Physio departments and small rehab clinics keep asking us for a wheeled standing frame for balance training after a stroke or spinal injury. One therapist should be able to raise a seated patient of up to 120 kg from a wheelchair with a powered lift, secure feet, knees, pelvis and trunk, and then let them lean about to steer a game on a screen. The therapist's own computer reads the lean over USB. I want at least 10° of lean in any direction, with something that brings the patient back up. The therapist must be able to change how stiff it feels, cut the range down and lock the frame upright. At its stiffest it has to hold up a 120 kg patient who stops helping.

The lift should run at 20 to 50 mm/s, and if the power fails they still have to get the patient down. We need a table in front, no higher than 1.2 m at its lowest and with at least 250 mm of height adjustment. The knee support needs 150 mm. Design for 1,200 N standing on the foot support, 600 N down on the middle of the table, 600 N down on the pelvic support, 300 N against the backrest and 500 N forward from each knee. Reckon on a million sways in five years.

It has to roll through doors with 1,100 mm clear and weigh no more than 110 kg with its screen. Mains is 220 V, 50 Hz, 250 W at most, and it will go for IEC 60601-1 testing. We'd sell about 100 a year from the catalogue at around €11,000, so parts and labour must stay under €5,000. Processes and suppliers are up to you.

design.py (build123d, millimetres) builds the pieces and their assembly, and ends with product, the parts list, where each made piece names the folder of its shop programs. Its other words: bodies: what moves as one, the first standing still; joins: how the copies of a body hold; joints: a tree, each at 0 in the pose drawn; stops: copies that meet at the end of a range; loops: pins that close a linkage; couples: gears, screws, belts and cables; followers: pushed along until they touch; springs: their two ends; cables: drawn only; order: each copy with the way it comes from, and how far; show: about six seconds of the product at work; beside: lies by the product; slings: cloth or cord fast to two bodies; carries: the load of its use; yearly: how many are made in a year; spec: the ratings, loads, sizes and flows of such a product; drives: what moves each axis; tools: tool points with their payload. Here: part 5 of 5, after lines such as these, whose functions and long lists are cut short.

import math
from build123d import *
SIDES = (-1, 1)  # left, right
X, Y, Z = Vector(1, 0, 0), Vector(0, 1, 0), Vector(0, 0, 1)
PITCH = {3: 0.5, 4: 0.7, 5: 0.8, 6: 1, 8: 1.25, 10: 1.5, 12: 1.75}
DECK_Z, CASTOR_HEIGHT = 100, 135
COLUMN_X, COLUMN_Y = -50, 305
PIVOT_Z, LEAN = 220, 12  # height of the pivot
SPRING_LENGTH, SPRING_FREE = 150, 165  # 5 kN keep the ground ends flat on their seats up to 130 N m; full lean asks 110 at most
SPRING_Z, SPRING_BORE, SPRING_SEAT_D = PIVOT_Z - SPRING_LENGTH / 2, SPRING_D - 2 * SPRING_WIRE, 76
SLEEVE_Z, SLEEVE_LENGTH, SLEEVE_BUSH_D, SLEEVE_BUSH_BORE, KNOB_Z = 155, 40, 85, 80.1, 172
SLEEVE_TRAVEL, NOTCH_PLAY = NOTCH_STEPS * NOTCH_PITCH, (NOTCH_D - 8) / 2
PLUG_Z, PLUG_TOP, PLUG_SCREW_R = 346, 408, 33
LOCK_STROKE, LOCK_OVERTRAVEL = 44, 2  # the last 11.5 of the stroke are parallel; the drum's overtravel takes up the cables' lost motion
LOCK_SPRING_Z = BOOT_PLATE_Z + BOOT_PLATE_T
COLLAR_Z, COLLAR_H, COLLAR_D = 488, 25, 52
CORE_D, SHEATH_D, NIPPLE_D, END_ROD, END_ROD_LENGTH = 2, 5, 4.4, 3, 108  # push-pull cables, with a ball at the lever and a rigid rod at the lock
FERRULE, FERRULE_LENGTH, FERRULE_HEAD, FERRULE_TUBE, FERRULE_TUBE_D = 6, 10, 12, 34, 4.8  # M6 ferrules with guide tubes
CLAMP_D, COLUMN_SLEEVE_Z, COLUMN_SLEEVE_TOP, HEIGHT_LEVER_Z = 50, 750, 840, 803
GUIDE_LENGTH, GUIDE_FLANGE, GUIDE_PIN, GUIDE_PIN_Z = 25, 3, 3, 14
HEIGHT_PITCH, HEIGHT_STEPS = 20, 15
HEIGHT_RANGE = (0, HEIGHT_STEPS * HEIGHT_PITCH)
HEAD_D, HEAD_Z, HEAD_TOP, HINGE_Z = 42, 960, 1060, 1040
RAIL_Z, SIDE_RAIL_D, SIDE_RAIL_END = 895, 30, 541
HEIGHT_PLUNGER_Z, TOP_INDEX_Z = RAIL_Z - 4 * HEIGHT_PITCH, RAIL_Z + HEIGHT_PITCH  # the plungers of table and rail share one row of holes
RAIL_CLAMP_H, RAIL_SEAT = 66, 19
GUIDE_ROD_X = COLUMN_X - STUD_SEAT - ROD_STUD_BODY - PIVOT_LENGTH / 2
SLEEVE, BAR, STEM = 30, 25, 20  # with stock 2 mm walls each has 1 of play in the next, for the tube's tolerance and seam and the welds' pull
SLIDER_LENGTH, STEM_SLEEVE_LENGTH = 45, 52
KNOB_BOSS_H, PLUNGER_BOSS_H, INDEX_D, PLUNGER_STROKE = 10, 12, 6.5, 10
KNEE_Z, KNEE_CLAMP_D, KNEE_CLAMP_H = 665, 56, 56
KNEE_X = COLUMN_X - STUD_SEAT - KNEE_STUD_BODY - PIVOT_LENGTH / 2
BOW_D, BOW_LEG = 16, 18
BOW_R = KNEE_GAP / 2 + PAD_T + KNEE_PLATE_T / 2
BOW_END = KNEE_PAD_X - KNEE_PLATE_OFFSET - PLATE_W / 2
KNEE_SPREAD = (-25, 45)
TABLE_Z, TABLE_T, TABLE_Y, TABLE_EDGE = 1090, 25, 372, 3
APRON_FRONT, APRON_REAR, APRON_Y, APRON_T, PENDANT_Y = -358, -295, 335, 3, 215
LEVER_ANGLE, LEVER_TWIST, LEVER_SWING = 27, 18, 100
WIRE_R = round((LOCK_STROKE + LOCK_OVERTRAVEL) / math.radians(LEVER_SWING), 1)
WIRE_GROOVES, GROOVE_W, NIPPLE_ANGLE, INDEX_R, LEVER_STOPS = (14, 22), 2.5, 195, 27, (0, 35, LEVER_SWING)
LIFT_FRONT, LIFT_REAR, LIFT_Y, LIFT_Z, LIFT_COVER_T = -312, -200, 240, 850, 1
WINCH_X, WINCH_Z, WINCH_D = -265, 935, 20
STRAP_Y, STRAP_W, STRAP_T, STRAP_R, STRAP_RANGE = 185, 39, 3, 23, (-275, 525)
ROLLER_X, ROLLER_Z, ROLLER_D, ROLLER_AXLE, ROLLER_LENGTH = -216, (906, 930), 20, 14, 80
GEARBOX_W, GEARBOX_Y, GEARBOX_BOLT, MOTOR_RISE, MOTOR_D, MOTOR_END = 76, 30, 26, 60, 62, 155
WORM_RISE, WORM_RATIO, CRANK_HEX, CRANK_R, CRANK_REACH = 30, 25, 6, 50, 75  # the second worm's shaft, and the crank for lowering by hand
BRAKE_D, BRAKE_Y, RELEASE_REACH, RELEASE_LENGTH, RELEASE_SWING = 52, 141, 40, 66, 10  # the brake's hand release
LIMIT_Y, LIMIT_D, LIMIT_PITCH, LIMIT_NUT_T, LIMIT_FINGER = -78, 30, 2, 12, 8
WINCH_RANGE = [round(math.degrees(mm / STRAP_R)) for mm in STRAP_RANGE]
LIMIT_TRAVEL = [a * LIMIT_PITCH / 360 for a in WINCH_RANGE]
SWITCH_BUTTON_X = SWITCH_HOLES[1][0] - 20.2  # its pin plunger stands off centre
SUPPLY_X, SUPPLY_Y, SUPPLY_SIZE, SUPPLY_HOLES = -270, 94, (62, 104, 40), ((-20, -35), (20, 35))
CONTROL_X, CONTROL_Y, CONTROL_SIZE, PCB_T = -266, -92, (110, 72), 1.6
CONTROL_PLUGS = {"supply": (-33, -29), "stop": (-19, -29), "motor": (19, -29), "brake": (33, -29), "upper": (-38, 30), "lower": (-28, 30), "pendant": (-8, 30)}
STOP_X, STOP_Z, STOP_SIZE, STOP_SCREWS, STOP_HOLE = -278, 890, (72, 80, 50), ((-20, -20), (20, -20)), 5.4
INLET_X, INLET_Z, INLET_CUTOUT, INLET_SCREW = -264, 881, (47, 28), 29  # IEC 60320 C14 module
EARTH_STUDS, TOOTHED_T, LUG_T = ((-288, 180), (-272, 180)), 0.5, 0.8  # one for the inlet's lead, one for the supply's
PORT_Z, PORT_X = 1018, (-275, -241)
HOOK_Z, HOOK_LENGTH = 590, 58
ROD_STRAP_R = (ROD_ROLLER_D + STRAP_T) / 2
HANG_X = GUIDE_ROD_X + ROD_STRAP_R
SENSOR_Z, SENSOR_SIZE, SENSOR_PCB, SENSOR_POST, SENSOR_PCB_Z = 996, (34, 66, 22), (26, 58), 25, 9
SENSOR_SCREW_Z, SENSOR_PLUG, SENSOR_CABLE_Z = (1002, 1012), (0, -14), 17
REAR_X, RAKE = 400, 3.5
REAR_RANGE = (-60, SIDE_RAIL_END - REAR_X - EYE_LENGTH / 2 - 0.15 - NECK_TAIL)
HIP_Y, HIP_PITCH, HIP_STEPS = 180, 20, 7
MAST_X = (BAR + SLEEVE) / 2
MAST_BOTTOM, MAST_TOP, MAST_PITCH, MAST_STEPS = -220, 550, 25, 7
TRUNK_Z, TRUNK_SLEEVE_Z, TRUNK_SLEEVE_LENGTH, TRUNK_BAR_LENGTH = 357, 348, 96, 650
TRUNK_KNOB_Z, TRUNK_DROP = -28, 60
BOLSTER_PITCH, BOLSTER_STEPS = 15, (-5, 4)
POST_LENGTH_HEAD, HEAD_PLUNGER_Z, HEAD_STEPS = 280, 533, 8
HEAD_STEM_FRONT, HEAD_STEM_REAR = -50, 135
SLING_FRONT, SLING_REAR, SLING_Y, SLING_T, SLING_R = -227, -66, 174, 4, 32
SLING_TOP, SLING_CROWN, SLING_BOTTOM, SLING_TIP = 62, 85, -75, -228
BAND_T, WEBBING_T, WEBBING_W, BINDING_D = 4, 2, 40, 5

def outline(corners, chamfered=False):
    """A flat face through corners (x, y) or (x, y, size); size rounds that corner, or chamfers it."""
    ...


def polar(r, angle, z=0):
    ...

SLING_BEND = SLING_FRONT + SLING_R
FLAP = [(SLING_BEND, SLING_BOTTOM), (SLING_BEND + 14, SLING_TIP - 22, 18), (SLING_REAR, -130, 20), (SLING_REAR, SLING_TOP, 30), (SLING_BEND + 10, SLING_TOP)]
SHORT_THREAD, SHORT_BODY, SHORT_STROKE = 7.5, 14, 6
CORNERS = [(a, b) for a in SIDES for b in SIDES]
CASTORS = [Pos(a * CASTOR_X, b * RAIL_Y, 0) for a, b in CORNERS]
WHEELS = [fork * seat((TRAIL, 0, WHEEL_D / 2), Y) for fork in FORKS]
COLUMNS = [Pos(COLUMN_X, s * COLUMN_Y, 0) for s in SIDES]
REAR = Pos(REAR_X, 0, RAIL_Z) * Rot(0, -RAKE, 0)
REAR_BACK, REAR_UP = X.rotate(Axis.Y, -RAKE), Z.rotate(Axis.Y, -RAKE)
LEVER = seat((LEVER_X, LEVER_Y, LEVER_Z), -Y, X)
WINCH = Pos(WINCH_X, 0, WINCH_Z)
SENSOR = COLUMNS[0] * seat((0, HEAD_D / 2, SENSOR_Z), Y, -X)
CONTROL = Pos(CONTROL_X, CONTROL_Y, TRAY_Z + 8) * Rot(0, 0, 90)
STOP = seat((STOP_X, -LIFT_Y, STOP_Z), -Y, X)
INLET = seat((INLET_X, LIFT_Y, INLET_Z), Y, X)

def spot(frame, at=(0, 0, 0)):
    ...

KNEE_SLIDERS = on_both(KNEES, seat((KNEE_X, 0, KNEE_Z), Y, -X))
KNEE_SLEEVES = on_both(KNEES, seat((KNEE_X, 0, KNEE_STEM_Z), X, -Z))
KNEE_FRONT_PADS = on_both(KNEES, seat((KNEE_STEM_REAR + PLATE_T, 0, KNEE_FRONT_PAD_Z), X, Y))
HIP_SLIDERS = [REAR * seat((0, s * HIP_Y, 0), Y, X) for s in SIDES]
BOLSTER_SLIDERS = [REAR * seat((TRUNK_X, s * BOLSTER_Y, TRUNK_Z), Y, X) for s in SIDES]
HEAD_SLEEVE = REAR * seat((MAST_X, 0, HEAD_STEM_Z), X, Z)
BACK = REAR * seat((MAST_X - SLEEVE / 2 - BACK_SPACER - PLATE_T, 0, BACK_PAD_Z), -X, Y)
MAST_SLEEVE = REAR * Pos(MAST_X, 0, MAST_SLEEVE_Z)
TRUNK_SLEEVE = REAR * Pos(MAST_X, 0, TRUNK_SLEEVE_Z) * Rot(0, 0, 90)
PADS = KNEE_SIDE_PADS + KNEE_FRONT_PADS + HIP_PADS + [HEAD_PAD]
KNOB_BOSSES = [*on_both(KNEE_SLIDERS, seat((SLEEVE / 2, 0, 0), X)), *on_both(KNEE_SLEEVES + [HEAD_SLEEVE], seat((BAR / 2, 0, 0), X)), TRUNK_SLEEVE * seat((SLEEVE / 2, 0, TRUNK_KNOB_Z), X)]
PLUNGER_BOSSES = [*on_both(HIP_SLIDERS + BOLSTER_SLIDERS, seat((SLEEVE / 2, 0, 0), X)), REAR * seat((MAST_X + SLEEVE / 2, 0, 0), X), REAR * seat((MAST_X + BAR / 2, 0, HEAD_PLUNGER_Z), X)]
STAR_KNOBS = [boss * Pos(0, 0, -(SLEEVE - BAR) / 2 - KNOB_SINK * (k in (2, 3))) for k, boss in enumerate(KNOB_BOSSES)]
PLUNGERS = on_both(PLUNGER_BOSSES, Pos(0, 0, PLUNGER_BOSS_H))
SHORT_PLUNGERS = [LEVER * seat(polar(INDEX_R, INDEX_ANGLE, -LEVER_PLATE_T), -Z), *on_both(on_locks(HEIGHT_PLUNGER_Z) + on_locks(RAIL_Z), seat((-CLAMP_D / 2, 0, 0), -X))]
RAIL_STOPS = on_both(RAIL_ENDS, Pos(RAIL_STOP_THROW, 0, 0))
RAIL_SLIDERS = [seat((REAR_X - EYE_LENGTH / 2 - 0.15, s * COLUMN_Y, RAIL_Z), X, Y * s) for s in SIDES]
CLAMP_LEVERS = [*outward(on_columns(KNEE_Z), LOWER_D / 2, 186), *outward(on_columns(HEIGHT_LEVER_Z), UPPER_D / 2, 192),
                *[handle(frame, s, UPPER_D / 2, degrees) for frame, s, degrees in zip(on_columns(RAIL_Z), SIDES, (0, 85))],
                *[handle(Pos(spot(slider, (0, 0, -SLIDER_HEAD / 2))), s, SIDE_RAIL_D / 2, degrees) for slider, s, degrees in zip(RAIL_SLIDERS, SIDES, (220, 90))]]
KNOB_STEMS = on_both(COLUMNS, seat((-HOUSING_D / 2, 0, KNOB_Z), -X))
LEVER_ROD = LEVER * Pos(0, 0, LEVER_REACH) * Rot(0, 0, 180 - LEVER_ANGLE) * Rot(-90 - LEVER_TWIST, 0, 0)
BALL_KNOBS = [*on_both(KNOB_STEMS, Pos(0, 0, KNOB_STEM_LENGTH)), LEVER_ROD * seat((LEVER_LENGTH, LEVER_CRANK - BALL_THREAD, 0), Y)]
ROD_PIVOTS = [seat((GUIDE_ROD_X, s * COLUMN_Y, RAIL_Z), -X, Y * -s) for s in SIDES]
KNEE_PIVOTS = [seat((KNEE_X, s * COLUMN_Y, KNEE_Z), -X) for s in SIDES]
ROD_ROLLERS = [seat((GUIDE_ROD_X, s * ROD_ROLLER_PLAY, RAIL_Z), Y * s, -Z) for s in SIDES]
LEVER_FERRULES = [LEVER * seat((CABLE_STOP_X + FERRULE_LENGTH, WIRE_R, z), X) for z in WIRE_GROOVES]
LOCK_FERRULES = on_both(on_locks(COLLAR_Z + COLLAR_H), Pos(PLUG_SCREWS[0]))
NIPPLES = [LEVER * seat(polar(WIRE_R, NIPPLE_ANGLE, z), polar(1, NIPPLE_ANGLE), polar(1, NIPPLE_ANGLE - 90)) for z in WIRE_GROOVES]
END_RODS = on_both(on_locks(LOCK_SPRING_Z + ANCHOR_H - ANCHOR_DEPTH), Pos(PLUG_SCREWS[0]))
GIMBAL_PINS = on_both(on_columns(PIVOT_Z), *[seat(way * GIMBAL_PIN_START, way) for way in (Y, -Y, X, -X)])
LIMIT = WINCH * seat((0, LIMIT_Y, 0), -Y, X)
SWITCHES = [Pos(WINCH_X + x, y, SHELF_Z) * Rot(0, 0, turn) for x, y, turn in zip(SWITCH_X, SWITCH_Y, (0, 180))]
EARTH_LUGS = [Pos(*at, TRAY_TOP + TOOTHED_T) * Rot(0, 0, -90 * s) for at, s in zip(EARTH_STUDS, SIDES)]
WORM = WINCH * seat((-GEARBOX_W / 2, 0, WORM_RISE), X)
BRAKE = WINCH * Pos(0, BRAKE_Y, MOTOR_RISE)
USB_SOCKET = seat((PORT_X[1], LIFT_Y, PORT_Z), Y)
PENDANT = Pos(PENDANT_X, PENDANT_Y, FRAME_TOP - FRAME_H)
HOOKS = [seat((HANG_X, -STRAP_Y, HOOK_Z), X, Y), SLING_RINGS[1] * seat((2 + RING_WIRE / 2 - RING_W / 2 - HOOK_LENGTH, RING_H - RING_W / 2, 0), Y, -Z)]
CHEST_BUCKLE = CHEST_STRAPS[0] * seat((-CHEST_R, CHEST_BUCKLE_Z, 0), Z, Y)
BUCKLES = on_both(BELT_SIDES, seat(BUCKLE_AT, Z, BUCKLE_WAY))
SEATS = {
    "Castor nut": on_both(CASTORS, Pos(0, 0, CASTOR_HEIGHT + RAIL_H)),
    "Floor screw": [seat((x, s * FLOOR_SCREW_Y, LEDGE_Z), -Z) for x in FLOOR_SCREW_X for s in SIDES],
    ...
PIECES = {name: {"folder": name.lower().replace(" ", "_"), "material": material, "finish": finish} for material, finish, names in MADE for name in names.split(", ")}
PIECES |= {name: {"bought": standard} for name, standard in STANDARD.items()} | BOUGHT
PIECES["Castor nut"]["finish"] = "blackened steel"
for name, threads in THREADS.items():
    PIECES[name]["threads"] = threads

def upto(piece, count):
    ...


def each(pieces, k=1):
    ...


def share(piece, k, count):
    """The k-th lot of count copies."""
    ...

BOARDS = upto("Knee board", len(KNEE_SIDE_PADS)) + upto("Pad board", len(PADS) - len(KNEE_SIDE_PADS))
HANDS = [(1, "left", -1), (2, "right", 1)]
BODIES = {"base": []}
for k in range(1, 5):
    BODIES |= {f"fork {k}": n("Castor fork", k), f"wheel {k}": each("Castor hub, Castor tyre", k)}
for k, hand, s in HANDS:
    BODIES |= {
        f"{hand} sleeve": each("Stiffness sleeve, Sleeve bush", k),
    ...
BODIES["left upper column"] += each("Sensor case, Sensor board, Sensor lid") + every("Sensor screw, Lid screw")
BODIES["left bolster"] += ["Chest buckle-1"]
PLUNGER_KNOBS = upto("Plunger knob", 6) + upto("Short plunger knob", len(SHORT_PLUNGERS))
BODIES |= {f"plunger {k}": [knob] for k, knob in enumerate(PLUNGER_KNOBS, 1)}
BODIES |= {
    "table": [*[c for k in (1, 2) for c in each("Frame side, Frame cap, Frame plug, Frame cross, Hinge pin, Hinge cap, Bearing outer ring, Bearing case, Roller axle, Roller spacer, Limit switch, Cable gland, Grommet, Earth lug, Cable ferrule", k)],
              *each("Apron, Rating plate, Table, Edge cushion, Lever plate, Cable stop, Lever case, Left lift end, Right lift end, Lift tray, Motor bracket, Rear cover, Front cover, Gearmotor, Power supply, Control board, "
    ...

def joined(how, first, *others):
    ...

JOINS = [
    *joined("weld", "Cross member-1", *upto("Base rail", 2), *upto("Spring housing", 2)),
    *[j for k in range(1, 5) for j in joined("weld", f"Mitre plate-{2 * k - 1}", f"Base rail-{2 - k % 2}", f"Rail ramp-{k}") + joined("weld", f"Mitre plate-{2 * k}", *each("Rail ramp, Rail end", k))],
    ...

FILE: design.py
for k, hand, s in HANDS:
    JOINS += [
        *joined("weld", f"Base rail-{k}", *each("Front ledge, Rear ledge", k)), *joined("weld", *each("Lower column, Column foot", k)),
        *joined("press", *each("Top guide, Column sleeve", k)), *joined("press", *each("Upper column, Bottom guide", k), *share("Guide pin", k, 2)), *joined("rests", *each("Gas spring rod, Column foot", k)),
        *joined("weld", f"{hand.title()} column head-1", f"Upper column-{k}"), *joined("press", f"{hand.title()} column head-1", f"Hinge bush-{k}"),
        *joined("rests", f"{hand.title()} column head-1", f"Gas spring-{k}"),  # the table's weight lies on the cylinder, which is always under thrust
        *joined("weld", *each("Rail clamp, Side rail, Rod stud", k)), *joined("weld", *each("Side rail, Rail plug", k)), *joined("weld", *each("Knee clamp, Knee stud", k)),
        *joined("press", *each("Rod pin, Rod eye", k), "Guide rod-1"), *joined("press", *each("Rod roller, Roller flange", k)), *joined("press", *each("Stiffness sleeve, Sleeve bush", k)),
        *joined("press", *each("Rod eye, Pivot bush", k)), *joined("press", "Knee bar-1", f"Knee bush-{k}", f"Bar plug-{k}"),
        *joined("weld", *each("Slider, Stem sleeve, Knob boss", k)), *joined("weld", f"Stem sleeve-{k}", f"Knob boss-{2 + k}"),
        *joined("weld", *each("Knee stem, Knee bow, Pad plate", k)), *joined("weld", f"Knee bow-{k}", *share("Knee plate", k, 2)), *joined("press", *each("Knee stem, Stem plug", k)),
        *joined("weld", *each("Frame side, Frame cap, Hinge pin", k), *upto("Frame cross", 2), "Apron-1"), *joined("weld", f"Frame cross-{k}", *share("Frame bush", k, 2)),
        *joined("weld", *each("Frame cap, Hinge pin", k)), *joined("press", *each("Frame side, Frame plug", k)),
        *joined("press", *each("Strap drum, Drum pin", k)), *joined("press", *each("Bearing outer ring, Bearing case", k)), *joined("press", f"Bearing inner ring-{k}", "Winch shaft-1"),
        *joined("weld", "Crossbar-1", *each("Crossbar eye, Strap plate", k)), *joined("snap", *each("Circlip, Rail slider", k)),
        *joined("weld", f"Slider-{2 + k}", f"Pad plate-{2 + k}", f"Plunger boss-{k}"), *joined("weld", f"Slider-{4 + k}", f"Bolster tube-{k}", f"Plunger boss-{2 + k}"),
        *joined("glue", *each("Bolster, Bolster tube", k)), *joined("press", "Trunk bar-1", f"Bar plug-{2 + k}"),
        *joined("tie", f"{hand.title()} chest strap-1", f"Bolster tube-{k}"),
        *joined("clamp", *each("Buckle, Waist strap, Anchor strap", k)), *joined("tie", *each("Anchor strap, Strap plate", k)), *joined("tie", f"{hand.title()} strap tail-1", "Crossbar-1"),
        *joined("sew", *each("Knee strap, Hook tape", k)), *joined("clamp", *each("Leg buckle, Leg strap, Leg tab", k)),
    ]


def joint(kind, name, on, moves, at, axis, span=None, **more):
    return {"name": name, "type": kind, "on": on, "moves": moves, "at": list(at), "axis": list(axis), **({"range": list(span)} if span else {}), **more}


def hinge(*args, **more):
    return joint("hinge", *args, **more)


def slide(*args, **more):
    return joint("slide", *args, **more)


def way_of(place, direction):
    return spot(place, direction) - spot(place)


def z_of(place):
    return way_of(place, Z)


STROKES = [PLUNGER_STROKE] * len(PLUNGERS) + [SHORT_STROKE] * len(SHORT_PLUNGERS)


def pulled(*plungers):
    return {f"plunger {k}": STROKES[k - 1] for k in plungers}


def indexed(k, tube):
    """Held by plunger k, which is pulled first."""
    return {"holds_by": [PLUNGER_KNOBS[k - 1], tube], "after": pulled(k)}


def level(pivot):
    """Nothing ties the two sides' heights: they are set together by hand, the frame upright and the table or bar held level."""
    return {"side lean": 0, pivot: 0}


RAISED = pulled(8, 9) | {own + "table height": HEIGHT_RANGE[1] for own in ("", "right ")}
TILT = (-LEAN, LEAN)
KNEE_RANGE = (COLLAR_Z + COLLAR_H + KNEE_CLAMP_H / 2 - KNEE_Z, COLUMN_SLEEVE_Z - KNEE_CLAMP_H / 2 - KNEE_Z)
RAIL_RANGE = (COLUMN_SLEEVE_TOP + GUIDE_FLANGE + RAIL_CLAMP_H / 2 - RAIL_Z - HEIGHT_RANGE[1], HEAD_Z - RAIL_CLAMP_H / 2 - RAIL_Z)
BOW_TOUCH = math.sqrt((BOW_D / 2) ** 2 - (BOW_D / 2 - (BAR - STEM) / 2) ** 2)  # the bow meets the sleeve's lower edge
KNEE_DEPTH = (KNEE_X + STEM_SLEEVE_LENGTH / 2 - (BOW_END - BOW_LEG - BOW_R - BOW_TOUCH), 50)
KNOB_BACK = 12 * 360  # off its thread
STOPS_SET = {f"{hand} rail stop": 180 for k, hand, s in HANDS}
PLUNGER_ON = ["left hip pad", "right hip pad", "left bolster", "right bolster", "crossbar", "mast", "table", "left column", "right column", "left rail", "right rail"]
JOINTS, STOPS = [], []
for k in range(1, 5):
    JOINTS += [hinge(f"swivel {k}", "base", f"fork {k}", spot(CASTORS[k - 1], Z * (CASTOR_HEIGHT - 12)), Z), hinge(f"wheel {k}", f"fork {k}", f"wheel {k}", spot(WHEELS[k - 1]), z_of(WHEELS[k - 1]))]
for k, hand, s in HANDS:
    own, column = "" if s < 0 else "right ", COLUMNS[k - 1]
    JOINTS += [
        slide(f"{hand} stiffness", "base", f"{hand} sleeve", spot(column, Z * KNOB_Z), Z, (-NOTCH_PLAY, SLEEVE_TRAVEL + NOTCH_PLAY),
              holds_by=each("Knob stem, Spring housing", k), after={f"{hand} sleeve knob": 3 * 360}),
        joint("screw", f"{hand} sleeve knob", f"{hand} sleeve", f"{hand} sleeve knob", spot(KNOB_STEMS[k - 1]), -X, (0, KNOB_BACK), pitch=PITCH[8], comes_out=True),
        hinge(own + "fore-aft lean", "base", f"{hand} gimbal", spot(column, Z * PIVOT_Z), Y, TILT),
        hinge(own + "side lean", f"{hand} gimbal", f"{hand} column", spot(column, Z * PIVOT_Z), X, TILT),
        slide(f"{hand} lock", f"{hand} column", f"{hand} lock", spot(column, Z * PLUG_TOP), Z, (-LOCK_STROKE, 0)),
        slide(own + "table height", f"{hand} column", f"{hand} upper column", spot(column, Z * COLUMN_SLEEVE_TOP), Z, HEIGHT_RANGE,
              holds_by=[PLUNGER_KNOBS[6 + k], f"Upper column-{k}"], after=pulled(8, 9) | level("top hinge")),
        slide(own + "knee height", f"{hand} column", f"{hand} knee clamp", spot(column, Z * KNEE_Z), Z, KNEE_RANGE, holds_by=each("Clamp lever, Lower column", k), after=level("knee pivot")),
        slide(own + "rail height", f"{hand} upper column", f"{hand} rail", spot(column, Z * RAIL_Z), Z, RAIL_RANGE,
              holds_by=[PLUNGER_KNOBS[8 + k], f"Upper column-{k}"], after=RAISED | pulled(10, 11) | level("rod pivot")),
        slide(own + "rear support", f"{hand} rail", f"{hand} rail slider", spot(RAIL_SLIDERS[k - 1]), X, REAR_RANGE, holds_by=[f"Clamp lever-{6 + k}", f"Side rail-{k}"], after=STOPS_SET, comes_out=True),
        hinge(f"{hand} rail stop", f"{hand} rail", f"{hand} rail stop", spot(RAIL_STOPS[k - 1]), X, holds_by=each("Rail stop washer, Rail stop", k)),
    ]
    STOPS += [{"joint": own + lean, "at": at, "between": each("Lock plug, Mouth ring", k)} for lean in ("fore-aft lean", "side lean") for at in TILT]
    STOPS += [{"joint": own + "rear support", "at": REAR_RANGE[1], "between": each("Rail slider, Rail stop", k)},
              {"joint": own + "table height", "at": HEIGHT_RANGE[1], "between": [f"Guide pin-{2 * k}", f"Column sleeve-{k}"]}]
STOPS += [{"joint": "mast height", "at": 0, "between": ["Slide stop-8", "Mast sleeve-1"]}]
JOINTS += [
    hinge("top hinge", "left upper column", "table", spot(COLUMNS[0], Z * HINGE_Z), X, TILT),
    hinge("rod pivot", "left rail", "guide rod", spot(ROD_PIVOTS[0]), X, TILT),
    hinge("knee pivot", "left knee clamp", "knee bar", spot(KNEE_PIVOTS[0]), X, TILT),
    hinge("rear pivot", "left rail slider", "crossbar", (REAR_X, -COLUMN_Y, RAIL_Z), X, TILT),
    hinge("lock lever", "table", "lock lever", spot(LEVER), Y, (0, LEVER_SWING), **indexed(7, "Lever drum-1")),
    hinge("belt lift", "table", "winch", spot(WINCH), -Y, WINCH_RANGE, after=RAISED),
    hinge("worm", "table", "worm", spot(WORM), X),
    hinge("brake release", "table", "brake release", spot(BRAKE), -Z, (0, RELEASE_SWING), holds_by="hand"),
    slide("limit nut", "table", "limit nut", spot(LIMIT), Y, LIMIT_TRAVEL),
    joint("cord", "strap", "guide rod", "hook", (HANG_X, -STRAP_Y, RAIL_Z), -Z, STRAP_RANGE, after=RAISED),
    slide("stop button", "table", "stop button", spot(STOP, Z * STOP_SIZE[2]), Y, (0, 5)),
    *[hinge(f"roller {k + 1}", "table", f"roller {k + 1}", (ROLLER_X, s * STRAP_Y, z), Y) for k, (z, s) in enumerate((z, s) for z in ROLLER_Z for s in SIDES)],
    slide("mast height", "crossbar", "mast", spot(MAST_SLEEVE), REAR_UP, (0, MAST_STEPS * MAST_PITCH), comes_out=True, **indexed(5, "Mast-1")),
    slide("trunk height", "mast", "trunk bar", spot(TRUNK_SLEEVE), REAR_UP, (-TRUNK_DROP, HEAD_PLUNGER_Z - 9 - TRUNK_SLEEVE_Z - TRUNK_SLEEVE_LENGTH / 2), holds_by=["Star knob-6", "Mast-1"]),
    slide("head height", "mast", "head post", spot(REAR, (MAST_X, 0, HEAD_PLUNGER_Z)), REAR_UP, (0, HEAD_STEPS * MAST_PITCH), comes_out=True, **indexed(6, "Head post-1")),
    slide("head depth", "head post", "head pad", spot(HEAD_SLEEVE), REAR_BACK, (-90, MAST_X - STEM_SLEEVE_LENGTH / 2 - HEAD_STEM_FRONT), holds_by=["Star knob-5", "Head stem-1"], comes_out=True),
]
for k, hand, s in HANDS:
    JOINTS += [
        slide(f"{hand} knee spread", "knee bar", f"{hand} knee slider", spot(KNEE_SLIDERS[k - 1]), Y * s, KNEE_SPREAD, holds_by=[f"Star knob-{k}", "Knee bar-1"]),
        joint("screw", f"{hand} knee knob", f"{hand} knee slider", f"{hand} knee knob", spot(STAR_KNOBS[k + 1]), z_of(STAR_KNOBS[k + 1]), (0, KNOB_BACK), pitch=PITCH[8], comes_out=True),
        slide(f"{hand} knee depth", f"{hand} knee slider", f"{hand} knee pads", spot(KNEE_SLEEVES[k - 1]), X, KNEE_DEPTH, holds_by=[f"Star knob-{2 + k}", f"Knee stem-{k}"], after={f"{hand} knee knob": KNOB_BACK}, comes_out=True),
        slide(f"{hand} hip spread", "crossbar", f"{hand} hip pad", spot(HIP_SLIDERS[k - 1]), Y * s, ((SLEEVE + SLIDER_LENGTH) / 2 - HIP_Y, 0), **indexed(k, "Crossbar-1")),
        slide(f"{hand} bolster spread", "trunk bar", f"{hand} bolster", spot(BOLSTER_SLIDERS[k - 1]), Y * s, [step * BOLSTER_PITCH for step in BOLSTER_STEPS], comes_out=True, **indexed(2 + k, "Trunk bar-1")),
        hinge(f"{hand} rod roller", "guide rod", f"{hand} rod roller", spot(ROD_ROLLERS[k - 1]), Y),
        slide(f"switch button {k}", "table", f"switch button {k}", spot(SWITCHES[k - 1], (SWITCH_BUTTON_X, 8, 5)), Y * s, (0, 2.5)),
    ]
JOINTS += [slide(f"plunger {k}", on, f"plunger {k}", spot(place), z_of(place), (0, STROKES[k - 1])) for k, (on, place) in enumerate(zip(PLUNGER_ON, PLUNGERS + SHORT_PLUNGERS), 1)]

LOOPS = [{"between": pair, "at": list(at), "axis": list(X)} for pair, at in (
    (["table", "right upper column"], spot(COLUMNS[1], Z * HINGE_Z)), (["guide rod", "right rail"], spot(ROD_PIVOTS[1])),
    (["knee bar", "right knee clamp"], spot(KNEE_PIVOTS[1])), (["crossbar", "right rail slider"], (REAR_X, COLUMN_Y, RAIL_Z)))]
COUPLES = [
    {"follows": "right fore-aft lean", "drive": "fore-aft lean", "ratio": 1, "between": ["Hinge bush-2", "Hinge pin-2"]},
    {"follows": "right side lean", "drive": "side lean", "ratio": 1, "between": ["Hinge bush-2", "Hinge pin-2"]},
    *[{"follows": f"{hand} lock", "drive": "lock lever", "ratio": -LOCK_STROKE / LEVER_SWING, "cable": True} for k, hand, s in HANDS],
    {"follows": "strap", "drive": "belt lift", "ratio": math.radians(STRAP_R), "drum": "Strap drum-1"},
    {"follows": "worm", "drive": "belt lift", "ratio": WORM_RATIO, "between": ["Gearmotor worm-1", "Gearmotor output-1"], "unit": True},
    {"follows": "limit nut", "drive": "belt lift", "ratio": LIMIT_PITCH / 360, "between": ["Limit nut-1", "Limit screw-1"]},
]
SPRINGS = [spring for k, hand, s in HANDS for spring in (
    {"copy": f"Balance spring-{k}", "from": ["base", list(spot(COLUMNS[k - 1], Z * SPRING_Z))], "to": [f"{hand} column", list(spot(COLUMNS[k - 1], Z * (SPRING_Z + SPRING_LENGTH)))]},
    {"copy": f"Lock spring-{k}", "from": [f"{hand} lock", list(spot(COLUMNS[k - 1], Z * LOCK_SPRING_Z))], "to": [f"{hand} column", list(spot(COLUMNS[k - 1], Z * COLLAR_Z))]})]


def cable(d, finish, *points):
    """Points are (body, place, direction)."""
    return {"d": d, "finish": finish, "through": [[body, list(at), list(way)] for body, at, way in points]}


def ribbon(*path):
    """Points are (body, place, direction, way across)."""
    half = STRAP_W // STRAP_T // 2
    return [cable(STRAP_T, "black fabric", *[(body, Vector(at) + across * k * STRAP_T, way) for body, at, way, across in path]) for k in range(-half, half + 1)]


def lift_strap(side, *end):
    """From under the drum, between the rollers, over the roller on the guide rod."""
    y = side * STRAP_Y
    return ribbon(("table", (WINCH_X, y, WINCH_Z - STRAP_R), X, Y), ("table", (ROLLER_X, y, sum(ROLLER_Z) / 2), X, Y), ("guide rod", (GUIDE_ROD_X, y, RAIL_Z + ROD_STRAP_R), X, Y), *end)


def binding(points):
    return cable(BINDING_D, "black fabric", *[("crossbar", spot(REAR, at), way_of(REAR, way)) for at, way in points])


def flap_binding(side):
    rim = outline(FLAP).outer_wire().offset_2d(BINDING_D / 2).moved(Pos(0, side * SLING_Y, 0) * Plane.XZ.location)
    return [binding([(edge @ t, edge % t) for t in (0, 0.5, 1)]) for edge in rim.edges() if edge.length > 10 and (edge.center().X > SLING_BEND + 10 or edge.center().Z < SLING_BOTTOM)]


def flap_seams(side):
    """The piped seams between a flap and the belt's front: upright outside, on both sides of the waist strap, and aslant inside."""
    r, lift = SLING_R - SLING_T * (side < 0), (SLING_T + BINDING_D) / 2

    def on_bend(angle, off, z):
        return Vector(SLING_BEND, side * (SLING_Y - r)) + polar(r + off, side * angle, z)

    upright = [binding([(on_bend(120, lift, z), Z) for z in ends]) for ends in ((SLING_BOTTOM, -WEBBING_W / 2 - 3), (WEBBING_W / 2 + 3, SLING_TOP))]
    down = Vector(-0.6, 0, -1)
    return [*upright, binding([(on_bend(90, -lift, SLING_TOP) + X * 45, down), (on_bend(90, -lift, -15), down), (on_bend(150, -lift, -62), (-0.3, -0.5 * side, -1))])]


def crown_binding():
    z, y = SLING_TOP + BINDING_D / 2, SLING_Y - SLING_R
    half = [((SLING_FRONT, y, z), (0, 1, -0.3)), ((SLING_BEND, SLING_Y, z), X), ((FLAP[-1][0], SLING_Y, z), X)]
    mirrored = [((x, -y, z), Vector(way) * -1 + Y * 2 * Vector(way).Y) for (x, y, z), way in half[::-1]]
    return binding([*mirrored, ((SLING_FRONT, 0, SLING_CROWN - 1 + BINDING_D / 2), Y), *half])


BIGHTS = {  # each sheath lies in a bight on the apron, which pays out 300 as the table rises
    -1: [((-402, -59, 1036), (1, 0.2, -0.6)), ((-380, -25, 1030), Y), ((-388, 50, 1030), Y), ((-356, 88, 1030), X), ((-323, 50, 1030), -Y), ((-323, -232, 1030), -Y)],
    1: [((-390, -105, 1048), -Y), ((-388, -160, 1040), -Y), ((-358, -196, 1030), X), ((-330, -160, 1022), Y), ((-330, 232, 1022), Y)],
}


def bowden(k, hand, s):
    """The lined sheath from ferrule to ferrule, and its push-pull core from the nipple in the drum to the end rod."""
    nipple, ferrule, x = NIPPLES[k - 1], LEVER_FERRULES[k - 1], COLUMN_X - 22
    mouth, stop = spot(ferrule, Z * FERRULE_HEAD), spot(LOCK_FERRULES[k - 1], Z * FERRULE_HEAD)
    sheath = [("table", mouth, X), *[("table", at, way) for at, way in BIGHTS[s]], ("table", (-280, s * 278, 1029), X), ("table", (x - 55, s * 278, 1029), X),
              (f"{hand} upper column", (x, s * 278, 970), -Z), (f"{hand} column", (x, s * 278, HEIGHT_PLUNGER_Z), -Z), (f"{hand} column", (x, s * 276, KNEE_Z - 30), -Z),
              (f"{hand} column", stop + Z * 12, -Z), (f"{hand} column", stop, -Z)]
    groove = [("table", spot(LEVER, polar(WIRE_R, angle, WIRE_GROOVES[k - 1])), way_of(LEVER, polar(1, angle - 90))) for angle in ((NIPPLE_ANGLE + 90) / 2, 90)]
    drum = [("lock lever", spot(nipple), way_of(nipple, X)), *groove]
    return [cable(CORE_D, "steel", *drum, *sheath, (f"{hand} lock", spot(END_RODS[k - 1], Z * END_ROD_LENGTH), -Z)), cable(SHEATH_D, "black plastic", *sheath)]


def plug(name):
    return spot(CONTROL, (*CONTROL_PLUGS[name], PCB_T + 1))


def lead(d, finish, *points):
    return cable(d, finish, *[("table", at, way) for at, way in points])


def two_leads(finishes, apart, *points):
    return [lead(2.4, finish, *[(Vector(at) + apart * s * 2.5, way) for at, way in points]) for finish, s in zip(finishes, SIDES)]


# Electrics
# Mains, 220 V 50 Hz, 1.1 A, all under the guard: inlet (two-pole switch, 2 x 2 A) -> brown and blue, 0.75 mm2 -> supply.
# Earth, green and yellow: inlet -> first stud; second stud -> supply. Each lug lies on a toothed washer on a bare pad of the tray.
# 24 V, 8.3 A, limited to 9.5 A: supply -> red and black, 1.5 mm2 -> J1 -> fuse 10 A -> J2 -> stop cable, 2 x 1.5 mm2 -> NC contacts of the stop button -> switched 24 V.
# Relay coils, 17 mA: switched 24 V -> J6 -> pendant button -> NC limit switch (J5 upper, J7 lower) -> coil of K1 (up) or K2 (down). The stop button cuts motor, brake and coils.
# Brake, 24 V, 0.3 A, closed by its spring: from either coil's line through D3 or D4 -> J4 -> two white wires -> Q3. It has the full 24 V before the motor has any.
# Motor, 24 V, 7.8 A rated, 0.6 ohm at rest: K1 or K2, 16 A -> J3 -> red and black, 1.5 mm2 -> Q2 or Q1 -> shunt. The controller ramps them up 0.1 s after the brake, and holds
#   the current to 9 A, so the supply never limits. After 0.5 s at 9 A, or as soon as a coil's line drops, it shuts Q1 to Q3: that is the overload cut-out, and it backs up the relays.
# 5 V, 10 mA: regulator on the switched 24 V -> controller and gate driver.
# 5 V USB, 15 mA, from the therapist's computer: panel socket -> four-core cable -> sensor board, with a 3.3 V regulator for its gyroscope, accelerometer and controller.
# Without power the patient is lowered by hand: the brake's lever is held over, and the crank, put through the front cover, pays out 5.8 mm a turn.
RED_BLACK, WHITE, EARTH = ("red plastic", "black plastic"), ("white plastic", "white plastic"), "green and yellow plastic"
DUCT_X, FRONT_DUCT_X, SUPPLY_END, ASKEW = -216, -306.7, SUPPLY_Y + SUPPLY_SIZE[1] / 2, (X + Y) * 0.7
CABLES = [
    *ribbon(("guide rod", (HANG_X, -STRAP_Y, RAIL_Z), -Z, Y), ("hook", (HANG_X, -STRAP_Y, HOOK_Z), -Z, Y)),
    *lift_strap(-1, ("guide rod", (HANG_X, -STRAP_Y, RAIL_Z), -Z, Y)),
    *lift_strap(1, ("guide rod", (GUIDE_ROD_X + 30, STRAP_Y, RAIL_Z - 8), (1, 0, -1.1), Y), ("crossbar", spot(REAR, (-320, STRAP_Y - 20, -130)), (1, -0.3, -0.5), Y),
                ("crossbar", spot(HOOKS[1]), way_of(HOOKS[1], -Y), way_of(HOOKS[1], X))),
    *flap_binding(-1), *flap_binding(1), *flap_seams(-1), *flap_seams(1), crown_binding(),
    *[c for side in HANDS for c in bowden(*side)],
    *two_leads(("brown plastic", "blue plastic"), X, (spot(INLET, (8, 0, -26)), -Y), ((INLET_X + 8, SUPPLY_END, 878), -Y)),
    lead(2.4, EARTH, (spot(INLET, (-18, 0, -26)), -Y), (spot(EARTH_LUGS[0], (16, 0, 2.5)), -Y)),
    lead(2.4, EARTH, (spot(EARTH_LUGS[1], (16, 0, 2.5)), -Y), ((EARTH_STUDS[1][0], SUPPLY_END, 872), -Y)),
    *two_leads(RED_BLACK, ASKEW, ((SUPPLY_X + 15, SUPPLY_Y - SUPPLY_SIZE[1] / 2, 872), -Y), ((DUCT_X - 4, 8, 872), -Y), ((DUCT_X - 4, -95, 874), -Y), (plug("supply") + Vector(6, 4, 22), -X), (plug("supply"), -Z)),
    *two_leads(RED_BLACK, ASKEW, (plug("motor"), Z), (plug("motor") + Vector(10, 8, 22), X + Y), ((DUCT_X, -35, 889), Y), ((DUCT_X, 40, 889), Y), ((-232, 80, 892), Y + Z), ((-233, 100, 930), Z),
               ((WINCH_X + 18, 104, WINCH_Z + MOTOR_RISE - 25), Z - X)),
    *two_leads(WHITE, ASKEW, (plug("brake"), Z), (plug("brake") + Vector(12, 6, 14), X + Y), ((DUCT_X + 6, -30, 880), Y), ((DUCT_X + 6, 80, 880), Y), ((-232, 118, 890), Y + Z), ((-233, 130, 935), Z),
               ((WINCH_X + 15, 132, WINCH_Z + MOTOR_RISE - 21), Z - X)),
    lead(6, "black rubber", (plug("stop"), Z), ((-234, -122, 945), Z), ((-240, -160, 992), -Y), ((WINCH_X, -220, WINCH_Z + MOTOR_RISE), -Y), ((WINCH_X, -LIFT_Y - 4, WINCH_Z + MOTOR_RISE), -Y),
         (spot(STOP, (0, STOP_SIZE[1] / 2 + 32, STOP_SIZE[2] / 2)), -Z), (spot(STOP, (0, STOP_SIZE[1] / 2 - 8, STOP_SIZE[2] / 2)), -Z)),
    *[c for name, switch, z in zip(("upper", "lower"), SWITCHES, (1005, 1018))
      for c in two_leads(WHITE, ASKEW * 0.7, (plug(name), Z), (plug(name) + Z * 115, Z), ((WINCH_X - 12, spot(switch).Y - 14, z), X + Y), (spot(switch, (0, 0, 10)), -Z))],
    # The pendant's lead is coiled outside the gland and stretches to 1.5 m
    lead(5, "black rubber", (plug("pendant"), Z), ((FRONT_DUCT_X, -55, 900), Y), ((FRONT_DUCT_X, 30, 900), Y), ((-303, 62, 960), Z), ((-298, 105, 1027), Y), ((-296, 150, 1027), Y), ((PORT_X[0], 215, PORT_Z), Y),
         ((PORT_X[0], LIFT_Y + 22, PORT_Z), Y), ((-315, 282, 960), -Z), ((-335, 220, 870), -Y),
         (spot(PENDANT, (0, 0, -127)), Z)),

    cable(4, "black rubber", ("left upper column", spot(SENSOR, (*SENSOR_PLUG, SENSOR_PCB_Z + PCB_T + 1)), Z.cross(X)), ("left upper column", spot(SENSOR, (SENSOR_SIZE[0] / 2 - 3, SENSOR_PLUG[1], SENSOR_CABLE_Z)), -X),
          ("table", (-150, -272, 975), -X), ("table", (PORT_X[1], -LIFT_Y - 24, PORT_Z), Y), ("table", (PORT_X[1], -215, PORT_Z), Y), ("table", (-214, -150, PORT_Z - 10), Y), ("table", (-214, 150, PORT_Z - 10), Y),
          ("table", spot(USB_SOCKET, (0, 0, -18)), Y)),
]


def put(what, way=None, travel=60):
    what = [what] if isinstance(what, str) else list(what)
    return {"put": what, **({"from": list(way), "travel": travel} if way is not None else {})}


def fit(name, *numbers, travel=40):
    """Fasteners, each along its own axis."""
    return [put(f"{name}-{k}", z_of(SEATS[name][k - 1]), travel) for k in numbers or range(1, len(SEATS[name]) + 1)]


def group(name, steps, way, travel):
    return [{"group": name, "steps": steps}, put("@" + name, way, travel)]


def sewn(*names):
    """Straps are threaded."""
    return [{"put": [name], "in_place": "threaded"} for name in names]


def add_boss(piece, k, places):
    return put(f"{piece}-{k}", z_of(places[k - 1]), 20)


def add_pad(k):
    way = z_of(PADS[k - 1])
    return [*group(f"pad {k}", [put(BOARDS[k - 1]), put(f"Pad foam-{k}", way), put(f"Pad cover-{k}", way)], way, 12), *fit("Pad screw", 2 * k - 1, 2 * k, travel=20)]


def add_plunger(k):
    return put(each("Index plunger, Plunger knob", k), z_of(PLUNGERS[k - 1]), 30)


def add_short_plunger(k):
    return put(each("Short plunger, Short plunger knob", k), z_of(SHORT_PLUNGERS[k - 1]), 20)


def add_knob(k):
    return put(f"Star knob-{k}", z_of(STAR_KNOBS[k - 1]), 20)


def add_lever(k):
    return put(f"Clamp lever-{k}", z_of(CLAMP_LEVERS[k - 1]), 25)


def base_steps():
    steps = [put("Cross member-1"), *[put(f"Base rail-{k}", Y * s) for k, hand, s in HANDS]]
    for k, (a, b) in enumerate(CORNERS, 1):
        steps += [put(copy, X * a) for copy in (f"Mitre plate-{2 * k - 1}", f"Rail ramp-{k}", f"Mitre plate-{2 * k}", *each("Rail end, Castor block", k))]
    steps += [put(upto("Front ledge", 2) + upto("Rear ledge", 2), -Z), put(upto("Spring housing", 2), Z)]
    return steps + [put(each("Castor stem, Castor fork, Castor hub, Castor tyre", k), -Z) for k in range(1, 5)] + fit("Castor nut")


def column_steps(k, hand, s):
    pins = [put(f"Gimbal pin-{i}", z_of(GIMBAL_PINS[i - 1]), 20) for i in range(4 * k - 3, 4 * k + 1)]
    gimbal = [put(f"Gimbal yoke-{2 * k - 1}"), put(f"Gimbal block-{k}", Z, 30), *pins[:2], put(f"Gimbal yoke-{2 * k}", Z, 30), *pins[2:], put(f"Spring foot-{k}", -Z, 30)]
    lock = [put(f"Lock plug-{k}"), put(f"Boot-{k}", Z, 90), put(f"Boot plate-{k}", Z), put(f"Cable anchor-{k}", Z), *fit("Boot screw", 2 * k - 1, 2 * k)]
    rail = [put(f"Rail clamp-{k}"), put(f"Side rail-{k}", X), put(f"Rail plug-{k}", X), put(f"Rod stud-{k}", -X), put(f"Rail stop-{k}", X), *fit("Rail stop washer", k), *fit("Rail stop screw", k)]
    upper = [put(f"Upper column-{k}"), put(f"{hand.title()} column head-1", Z), put(f"Hinge bush-{k}", X), *group(f"{hand} rail", rail, -Z, 600), add_lever(4 + k), add_short_plunger(3 + k),
             *group(f"{hand} column sleeve", [put(f"Column sleeve-{k}"), put(f"Top guide-{k}", Z)], -Z, 500), put(each("Gas spring, Gas spring rod", k), -Z, 680),
             put(f"Bottom guide-{k}", -Z), *fit("Guide pin", 2 * k - 1, 2 * k, travel=10)]
    return [
        *group(f"{hand} gimbal", gimbal, Z, 250), *fit("Foot bolt", *range(4 * k - 3, 4 * k + 1)),
        *group(f"{hand} sleeve", [put(f"Stiffness sleeve-{k}"), put(f"Sleeve bush-{k}", Z)], Z, 220), put(f"Knob stem-{k}", -X, 30), put(f"Ball knob-{k}", -X, 20),
        put(f"Balance spring-{k}", Z, 200), put(f"Mouth ring-{k}", Z), *fit("Mouth screw", *range(3 * k - 2, 3 * k + 1), travel=15),
        *group(f"{hand} column", [put(f"Column foot-{k}"), put(f"Lower column-{k}", Z)], Z, 90), *group(f"{hand} lock", lock, Z, 460),
        put(f"Lock spring-{k}", Z, 400), put(f"Spring collar-{k}", Z, 320), *fit("Collar screw", k, travel=10),
        *group(f"{hand} knee clamp", [put(f"Knee clamp-{k}"), put(f"Knee stud-{k}", -X)], Z, 170), add_lever(k),
        *group(f"{hand} upper column", upper, Z, 480), *fit("Sleeve screw", 2 * k - 1, 2 * k, travel=10), add_lever(2 + k), add_short_plunger(1 + k),
    ]


def knee_steps():
    bar, rod, steps = [put("Knee bar-1")], [put("Guide rod-1")], []
    for k, hand, s in HANDS:
        slider = [put(f"Slider-{k}"), put(f"Stem sleeve-{k}", -Z), add_boss("Knob boss", k, KNOB_BOSSES), add_boss("Knob boss", 2 + k, KNOB_BOSSES)]
        bar += [*group(f"{hand} knee slider", slider, Y * s, 240), add_knob(k), *fit("Slide stop", 2 * k - 1, 2 * k), put(f"Knee bush-{k}", -X), put(f"Bar plug-{k}", Y * s)]
        pads = [put(f"Knee stem-{k}"), put(f"Pad plate-{k}", X), put(f"Knee bow-{k}", -Z), put(share("Knee plate", k, 2), X), *add_pad(4 + k), *add_pad(2 * k - 1), *add_pad(2 * k),
                *group(f"{hand} knee strap", [put(f"Knee strap-{k}"), put(f"Hook tape-{k}", X, 40)], -Y, 10), *fit("Knee washer", k), put(f"Knee loop-{k}", Y, 10), *fit("Knee screw", k, 2 * k + 1, 2 * k + 2)]
        steps += [*group(f"{hand} knee pads", pads, X, 105), put(f"Stem plug-{k}", -X), add_knob(2 + k)]
        rod += [*group(f"{hand} rod roller", [put(f"Rod roller-{k}"), put(f"Roller flange-{k}", Y * s)], Y * s, 300), put(f"Rod eye-{k}", Y * s), *fit("Rod pin", k), put(f"Pivot bush-{k}", -X)]
    # The pivot screws are set with thread-locking compound.
    return [*group("knee bar", bar, -X, 40), *group("guide rod", rod, -X, 40), put(upto("Pivot washer", 4), -X), *fit("Pivot screw"), *steps]


def lift_steps():
    winch = [put(each("Gearmotor, Gearmotor output, Gearmotor worm, Brake yoke")), put("Motor bracket-1", -Y), *fit("Gearbox screw", travel=20), put("Limit nut-1", -Z, 30)]
    winch += [*group("keyed shaft", [put("Winch shaft-1"), put("Key-1", Z)], Y, 340), put("Limit screw-1", -Y, 200), *fit("Limit set screw", travel=12)]
    for k, hand, s in HANDS:
        winch += [put(each("Limit switch, Switch button", k), Z), put(f"Strap drum-{k}", Y * s, 100), put(f"Drum pin-{k}", -Z, 40), *fit("Strap screw", 2 * k - 1, 2 * k, travel=8),
                  put(each("Bearing inner ring, Bearing outer ring", k), Y * s, 20), put(f"Bearing case-{k}", Y * s, 20)]
    winch += fit("Switch screw", travel=20)
    steps = [put("Lift tray-1"), put("Left lift end-1", -Y), put("Right lift end-1", Y), *fit("Stop nut", travel=12), put(upto("Standoff", 4), -Z), put("Control board-1", Z), *fit("Control screw"), put("Power supply-1", Z), *fit("Supply screw"),
             *fit("Earth screw"), *fit("Toothed washer"), put(upto("Earth lug", 2), Z), *fit("Earth nut"), put("Mains inlet-1", Y), *fit("Inlet screw"), put("Mains guard-1", Z), *fit("Guard screw")]
    for k in (1, 2):
        rollers = [put(f"Roller axle-{k}"), put(f"Roller spacer-{k}", Y, 400), put(f"Strap roller-{2 * k - 1}", -Y, 90), put(f"Strap roller-{2 * k}", Y, 90)]
        steps += [*group(f"rollers {k}", rollers, Z, 150), *fit("Axle screw", 2 * k - 1, 2 * k)]
    steps += [*group("winch", winch, Z, 200), *fit("Bearing screw"), *fit("Bracket screw"), *fit("Bracket nut", travel=12), put("USB socket-1", Y), put("Cable gland-1", -Y), put("Cable gland-2", Y),
              *fit("Panel nut", travel=20), put("Grommet-1", -Y), put("Grommet-2", Y)]
    return [*group("lift", steps, -Z, 100), *fit("Hanger screw", travel=100), put(each("Stop box, Stop button"), -Y), *fit("Stop screw", travel=60),
            put("Rear cover-1", X, 20), put("Front cover-1", -Z, 200), *fit("Cover screw", travel=8), put("Brake lever-1", -X, 20), put("Crank-1", Y, 80)]


def table_steps():
    frame = [put("Frame side-1"), put(upto("Frame cross", 2), Z), put(upto("Frame bush", 4), Z), put("Frame side-2", Y), put(upto("Frame cap", 2), X), put(upto("Hinge pin", 2), X), put("Apron-1", -Z),
             put("Lever plate-1", -X), put("Cable stop-1", -Y), put(upto("Frame plug", 2), -X),
             put("Rating plate-1", -Y), put("Table-1", Z), *fit("Table screw", travel=75), *lift_steps()]
    sensor = [put("Sensor case-1", Y, 20), *fit("Sensor screw", travel=25), put("Sensor board-1", Y, 20), put("Sensor lid-1", Y, 20), *fit("Lid screw", travel=25)]
    return [*sensor, *group("table frame", frame, -X, 60), put(upto("Hinge cap", 2), X), *fit("Hinge screw"), put("Edge cushion-1", Z), {"put": ["Pendant-1"], "path": [[0, 0, APRON_T + 1], [-40, 0, 0]]}, put("Strap hook-1", -Z, 20)]


def lever_steps():
    """Each cable goes in whole, and comes out the same way: ferrule into the cable stop, nipple into the drum, end rod through the collar into its anchor."""
    return [put("Lever drum-1", -Y), *fit("Cable ferrule", 1, 2, travel=50), *fit("Cable nipple", travel=10), put("Lever case-1", -Y), *fit("Lever case screw"), add_short_plunger(1),
            put("Lever rod-1", way_of(LEVER_ROD, X), 35), *fit("Lever screw"), put("Ball knob-3", z_of(BALL_KNOBS[2]), 20),
            put(upto("Cable rod", 2), Z, 105), *fit("Cable ferrule", 3, 4, travel=60), *fit("Anchor screw", travel=8)]


def rear_steps():
    steps = [put("Crossbar-1"), put("Mast sleeve-1", REAR_BACK), add_boss("Plunger boss", 5, PLUNGER_BOSSES)]
    trunk = [put("Trunk sleeve-1"), put("Trunk bar-1", REAR_BACK), put("Back spacer-1", -REAR_BACK), put("Back plate-1", -REAR_BACK), add_boss("Knob boss", 6, KNOB_BOSSES),
             *group("back pad", [put("Back board-1"), put("Back foam-1", -REAR_BACK), put("Back cover-1", -REAR_BACK)], -REAR_BACK, 20), *fit("Pad screw", 19, 20, 21, 22, travel=20)]
    for k, hand, s in HANDS:
        hip = [put(f"Slider-{2 + k}"), put(f"Pad plate-{2 + k}", -REAR_BACK), add_boss("Plunger boss", k, PLUNGER_BOSSES)]
        steps += [*group(f"{hand} hip slider", hip, Y * s, 140), put(f"Strap plate-{k}", -REAR_BACK, 20), put(f"Crossbar eye-{k}", Y * s)]
        arm = [put(f"Slider-{4 + k}"), put(f"Bolster tube-{k}", -REAR_BACK), add_boss("Plunger boss", 2 + k, PLUNGER_BOSSES), put(f"Bolster-{k}", -REAR_BACK, 240)]
        trunk += [*group(f"{hand} bolster", arm, Y * s, 130), add_plunger(2 + k), *fit("Slide stop", 4 + k), put(f"Bar plug-{2 + k}", Y * s)]
    for k, hand, s in HANDS:
        steps += [put(f"Rail slider-{k}", -X), put(f"Circlip-{k}", X), *add_pad(6 + k), add_plunger(k)]
    steps += [*sewn(*each("Left strap tail, Right strap tail"), *upto("Anchor strap", 2)), put("Catch strap-1", REAR_UP, 80), put(each("Belt catch, Catch button"), -REAR_UP, 20),
              *[put(f"Buckle-{k}", way_of(place, -X), 15) for k, place in enumerate(BUCKLES, 1)], put(["Front buckle-1", *upto("Leg buckle", 2), *upto("Sling ring", 2)], -X, 20), put("Strap hook-2", -X, 20),
              *sewn(*upto("Waist strap", 2), *each("Sling, Sling wing, Back band, Sling seat, Sling hanger, Tongue strap"), *upto("Leg tab", 2), *upto("Leg strap", 2)), put("Belt tongue-1", -REAR_UP, 12)]
    post = [put("Head post-1"), put("Stem sleeve-3", REAR_UP), add_boss("Knob boss", 5, KNOB_BOSSES)]
    head = [put("Head stem-1"), put("Pad plate-5", -REAR_BACK), *add_pad(9)]
    mast = [put("Mast-1"), add_boss("Plunger boss", 6, PLUNGER_BOSSES), *group("trunk bar", trunk, -REAR_UP, 640), add_knob(6), *fit("Slide stop", 7, 8), *group("head post", post, REAR_UP, 300), add_plunger(6),
            *group("head pad", head, -REAR_BACK, 150), add_knob(5), put("Stem plug-3", REAR_BACK)]
    return [*group("rear support", steps, X, 200), add_lever(7), add_lever(8),
            *group("mast", mast, REAR_UP, 310), add_plunger(5), put("Mast plug-1", -REAR_UP), *sewn("Left chest strap-1"), put("Chest buckle-1", way_of(CHEST_BUCKLE, -X), 15), *sewn("Right chest strap-1")]


def board_steps():
    return [put(each("Floor board, Foot board"), Z), *fit("Floor screw"), put(upto("Platform post", 4), Z), *fit("Post screw"), put("Platform-1", Z), *fit("Platform screw"),
            put(upto("Foot strap", 2), Z), put(upto("Foot flap", 2), Z), *fit("Foot washer"), put(upto("Foot strap knob", 4), Z), *fit("Foot knob nut")]


TRIPOD_COPIES = [*each("Tripod hub, Tripod column, Tripod spider"), *[c for k in (1, 2, 3) for c in each("Tripod leg, Tripod lock, Tripod foot, Tripod brace", k)]]
# Gimbals, top hinges, knee pivots and the crossbar's eyes are put together with lithium EP grease.
ORDER = [*base_steps(), *board_steps(), *[step for side in HANDS for step in column_steps(*side)], *knee_steps(), *table_steps(), *lever_steps(), *rear_steps(), put(TRIPOD_COPIES, Z), put(each("Monitor, Screen"), Z)]

# The heights in use: left and right plungers stand in the same index holes, and the clamps are shut.
SET = {own + name: at for own in ("", "right ") for name, at in (("table height", 6 * HEIGHT_PITCH), ("rail height", 0), ("knee height", 0))}

product = {
    "name": "Balance rehabilitation standing frame",
    "yearly": 100,
    "pieces": PIECES,
    "bodies": BODIES,
    "joins": JOINS,
    "joints": JOINTS,
    "stops": STOPS,
    "loops": LOOPS,
    "couples": COUPLES,
    "followers": [{"joint": f"switch button {k}", "between": [f"Switch button-{k}", "Limit nut-1"], "toward": -1} for k in (1, 2)],
    "springs": SPRINGS,
    "slings": [[f"Boot-{k}", "base", f"{hand} lock"] for k, hand, s in HANDS]
              + [["Right chest strap-1", "right bolster", "left bolster"]],
    # 150 W at 3200 rpm is 0.45 N m; 250:1 at 40 % gives 45 N m and 13 rpm, which is 27 to 36 mm/s of strap. The controller's 9 A limit sets the peak.
    # 120 kg on the full drum asks 31 N m, and 39 with the friction in the rollers.
    "drives": [{"joint": "belt lift", "by": ["Gearmotor-1", "Gearmotor output-1"], "rated": 45, "peak": 52, "speed": 77, "brake": True}],
    "tools": [{"on": "Strap hook-1", "at": [HANG_X, -STRAP_Y, HOOK_Z - HOOK_LENGTH], "payload_kg": 120}],
    "cables": CABLES,
    "order": ORDER,
    "beside": [*TRIPOD_COPIES, *each("Monitor, Screen")],
    "carries": [{"on": ["Platform-1"], "newtons": 1200}],
    "show": [
        {"move": {"belt lift": 900} | pulled(8, 9), "seconds": 0.8},
        {"move": {"belt lift": -120} | SET, "seconds": 1.3},
        {"move": {"plunger 8": 0, "plunger 9": 0}, "seconds": 0.2},
        {"move": {"fore-aft lean": -11} | SET, "seconds": 0.8},
        {"move": {"fore-aft lean": 0, "side lean": 11} | SET, "seconds": 0.8},
        {"move": {"fore-aft lean": 8, "side lean": 0} | SET, "seconds": 0.8},
        {"move": {"fore-aft lean": 0, "side lean": -11} | SET, "seconds": 0.8},
        {"move": {"side lean": 0} | SET | pulled(7), "seconds": 0.6},
        {"move": {"lock lever": LEVER_SWING}, "seconds": 0.5},
        {"move": {"plunger 7": 0}, "seconds": 0.2},
    ],
    "spec": {"grams": 85100, "volts": 220, "watts": 250, "loads": [
        {"on": "Table-1", "newtons": 600, "way": [0, 0, -1], "at": [LIFT_REAR, 0, TABLE_Z]},
        {"on": "Crossbar-1", "newtons": 600, "way": [0, 0, -1], "at": [REAR_X, 0, RAIL_Z]},
        {"on": "Back plate-1", "newtons": 300, "way": [1, 0, 0], "at": list(spot(BACK))},
        {"on": "Pad plate-1", "newtons": 500, "way": [-1, 0, 0], "at": list(spot(KNEE_FRONT_PADS[0]))},
    ]},
}
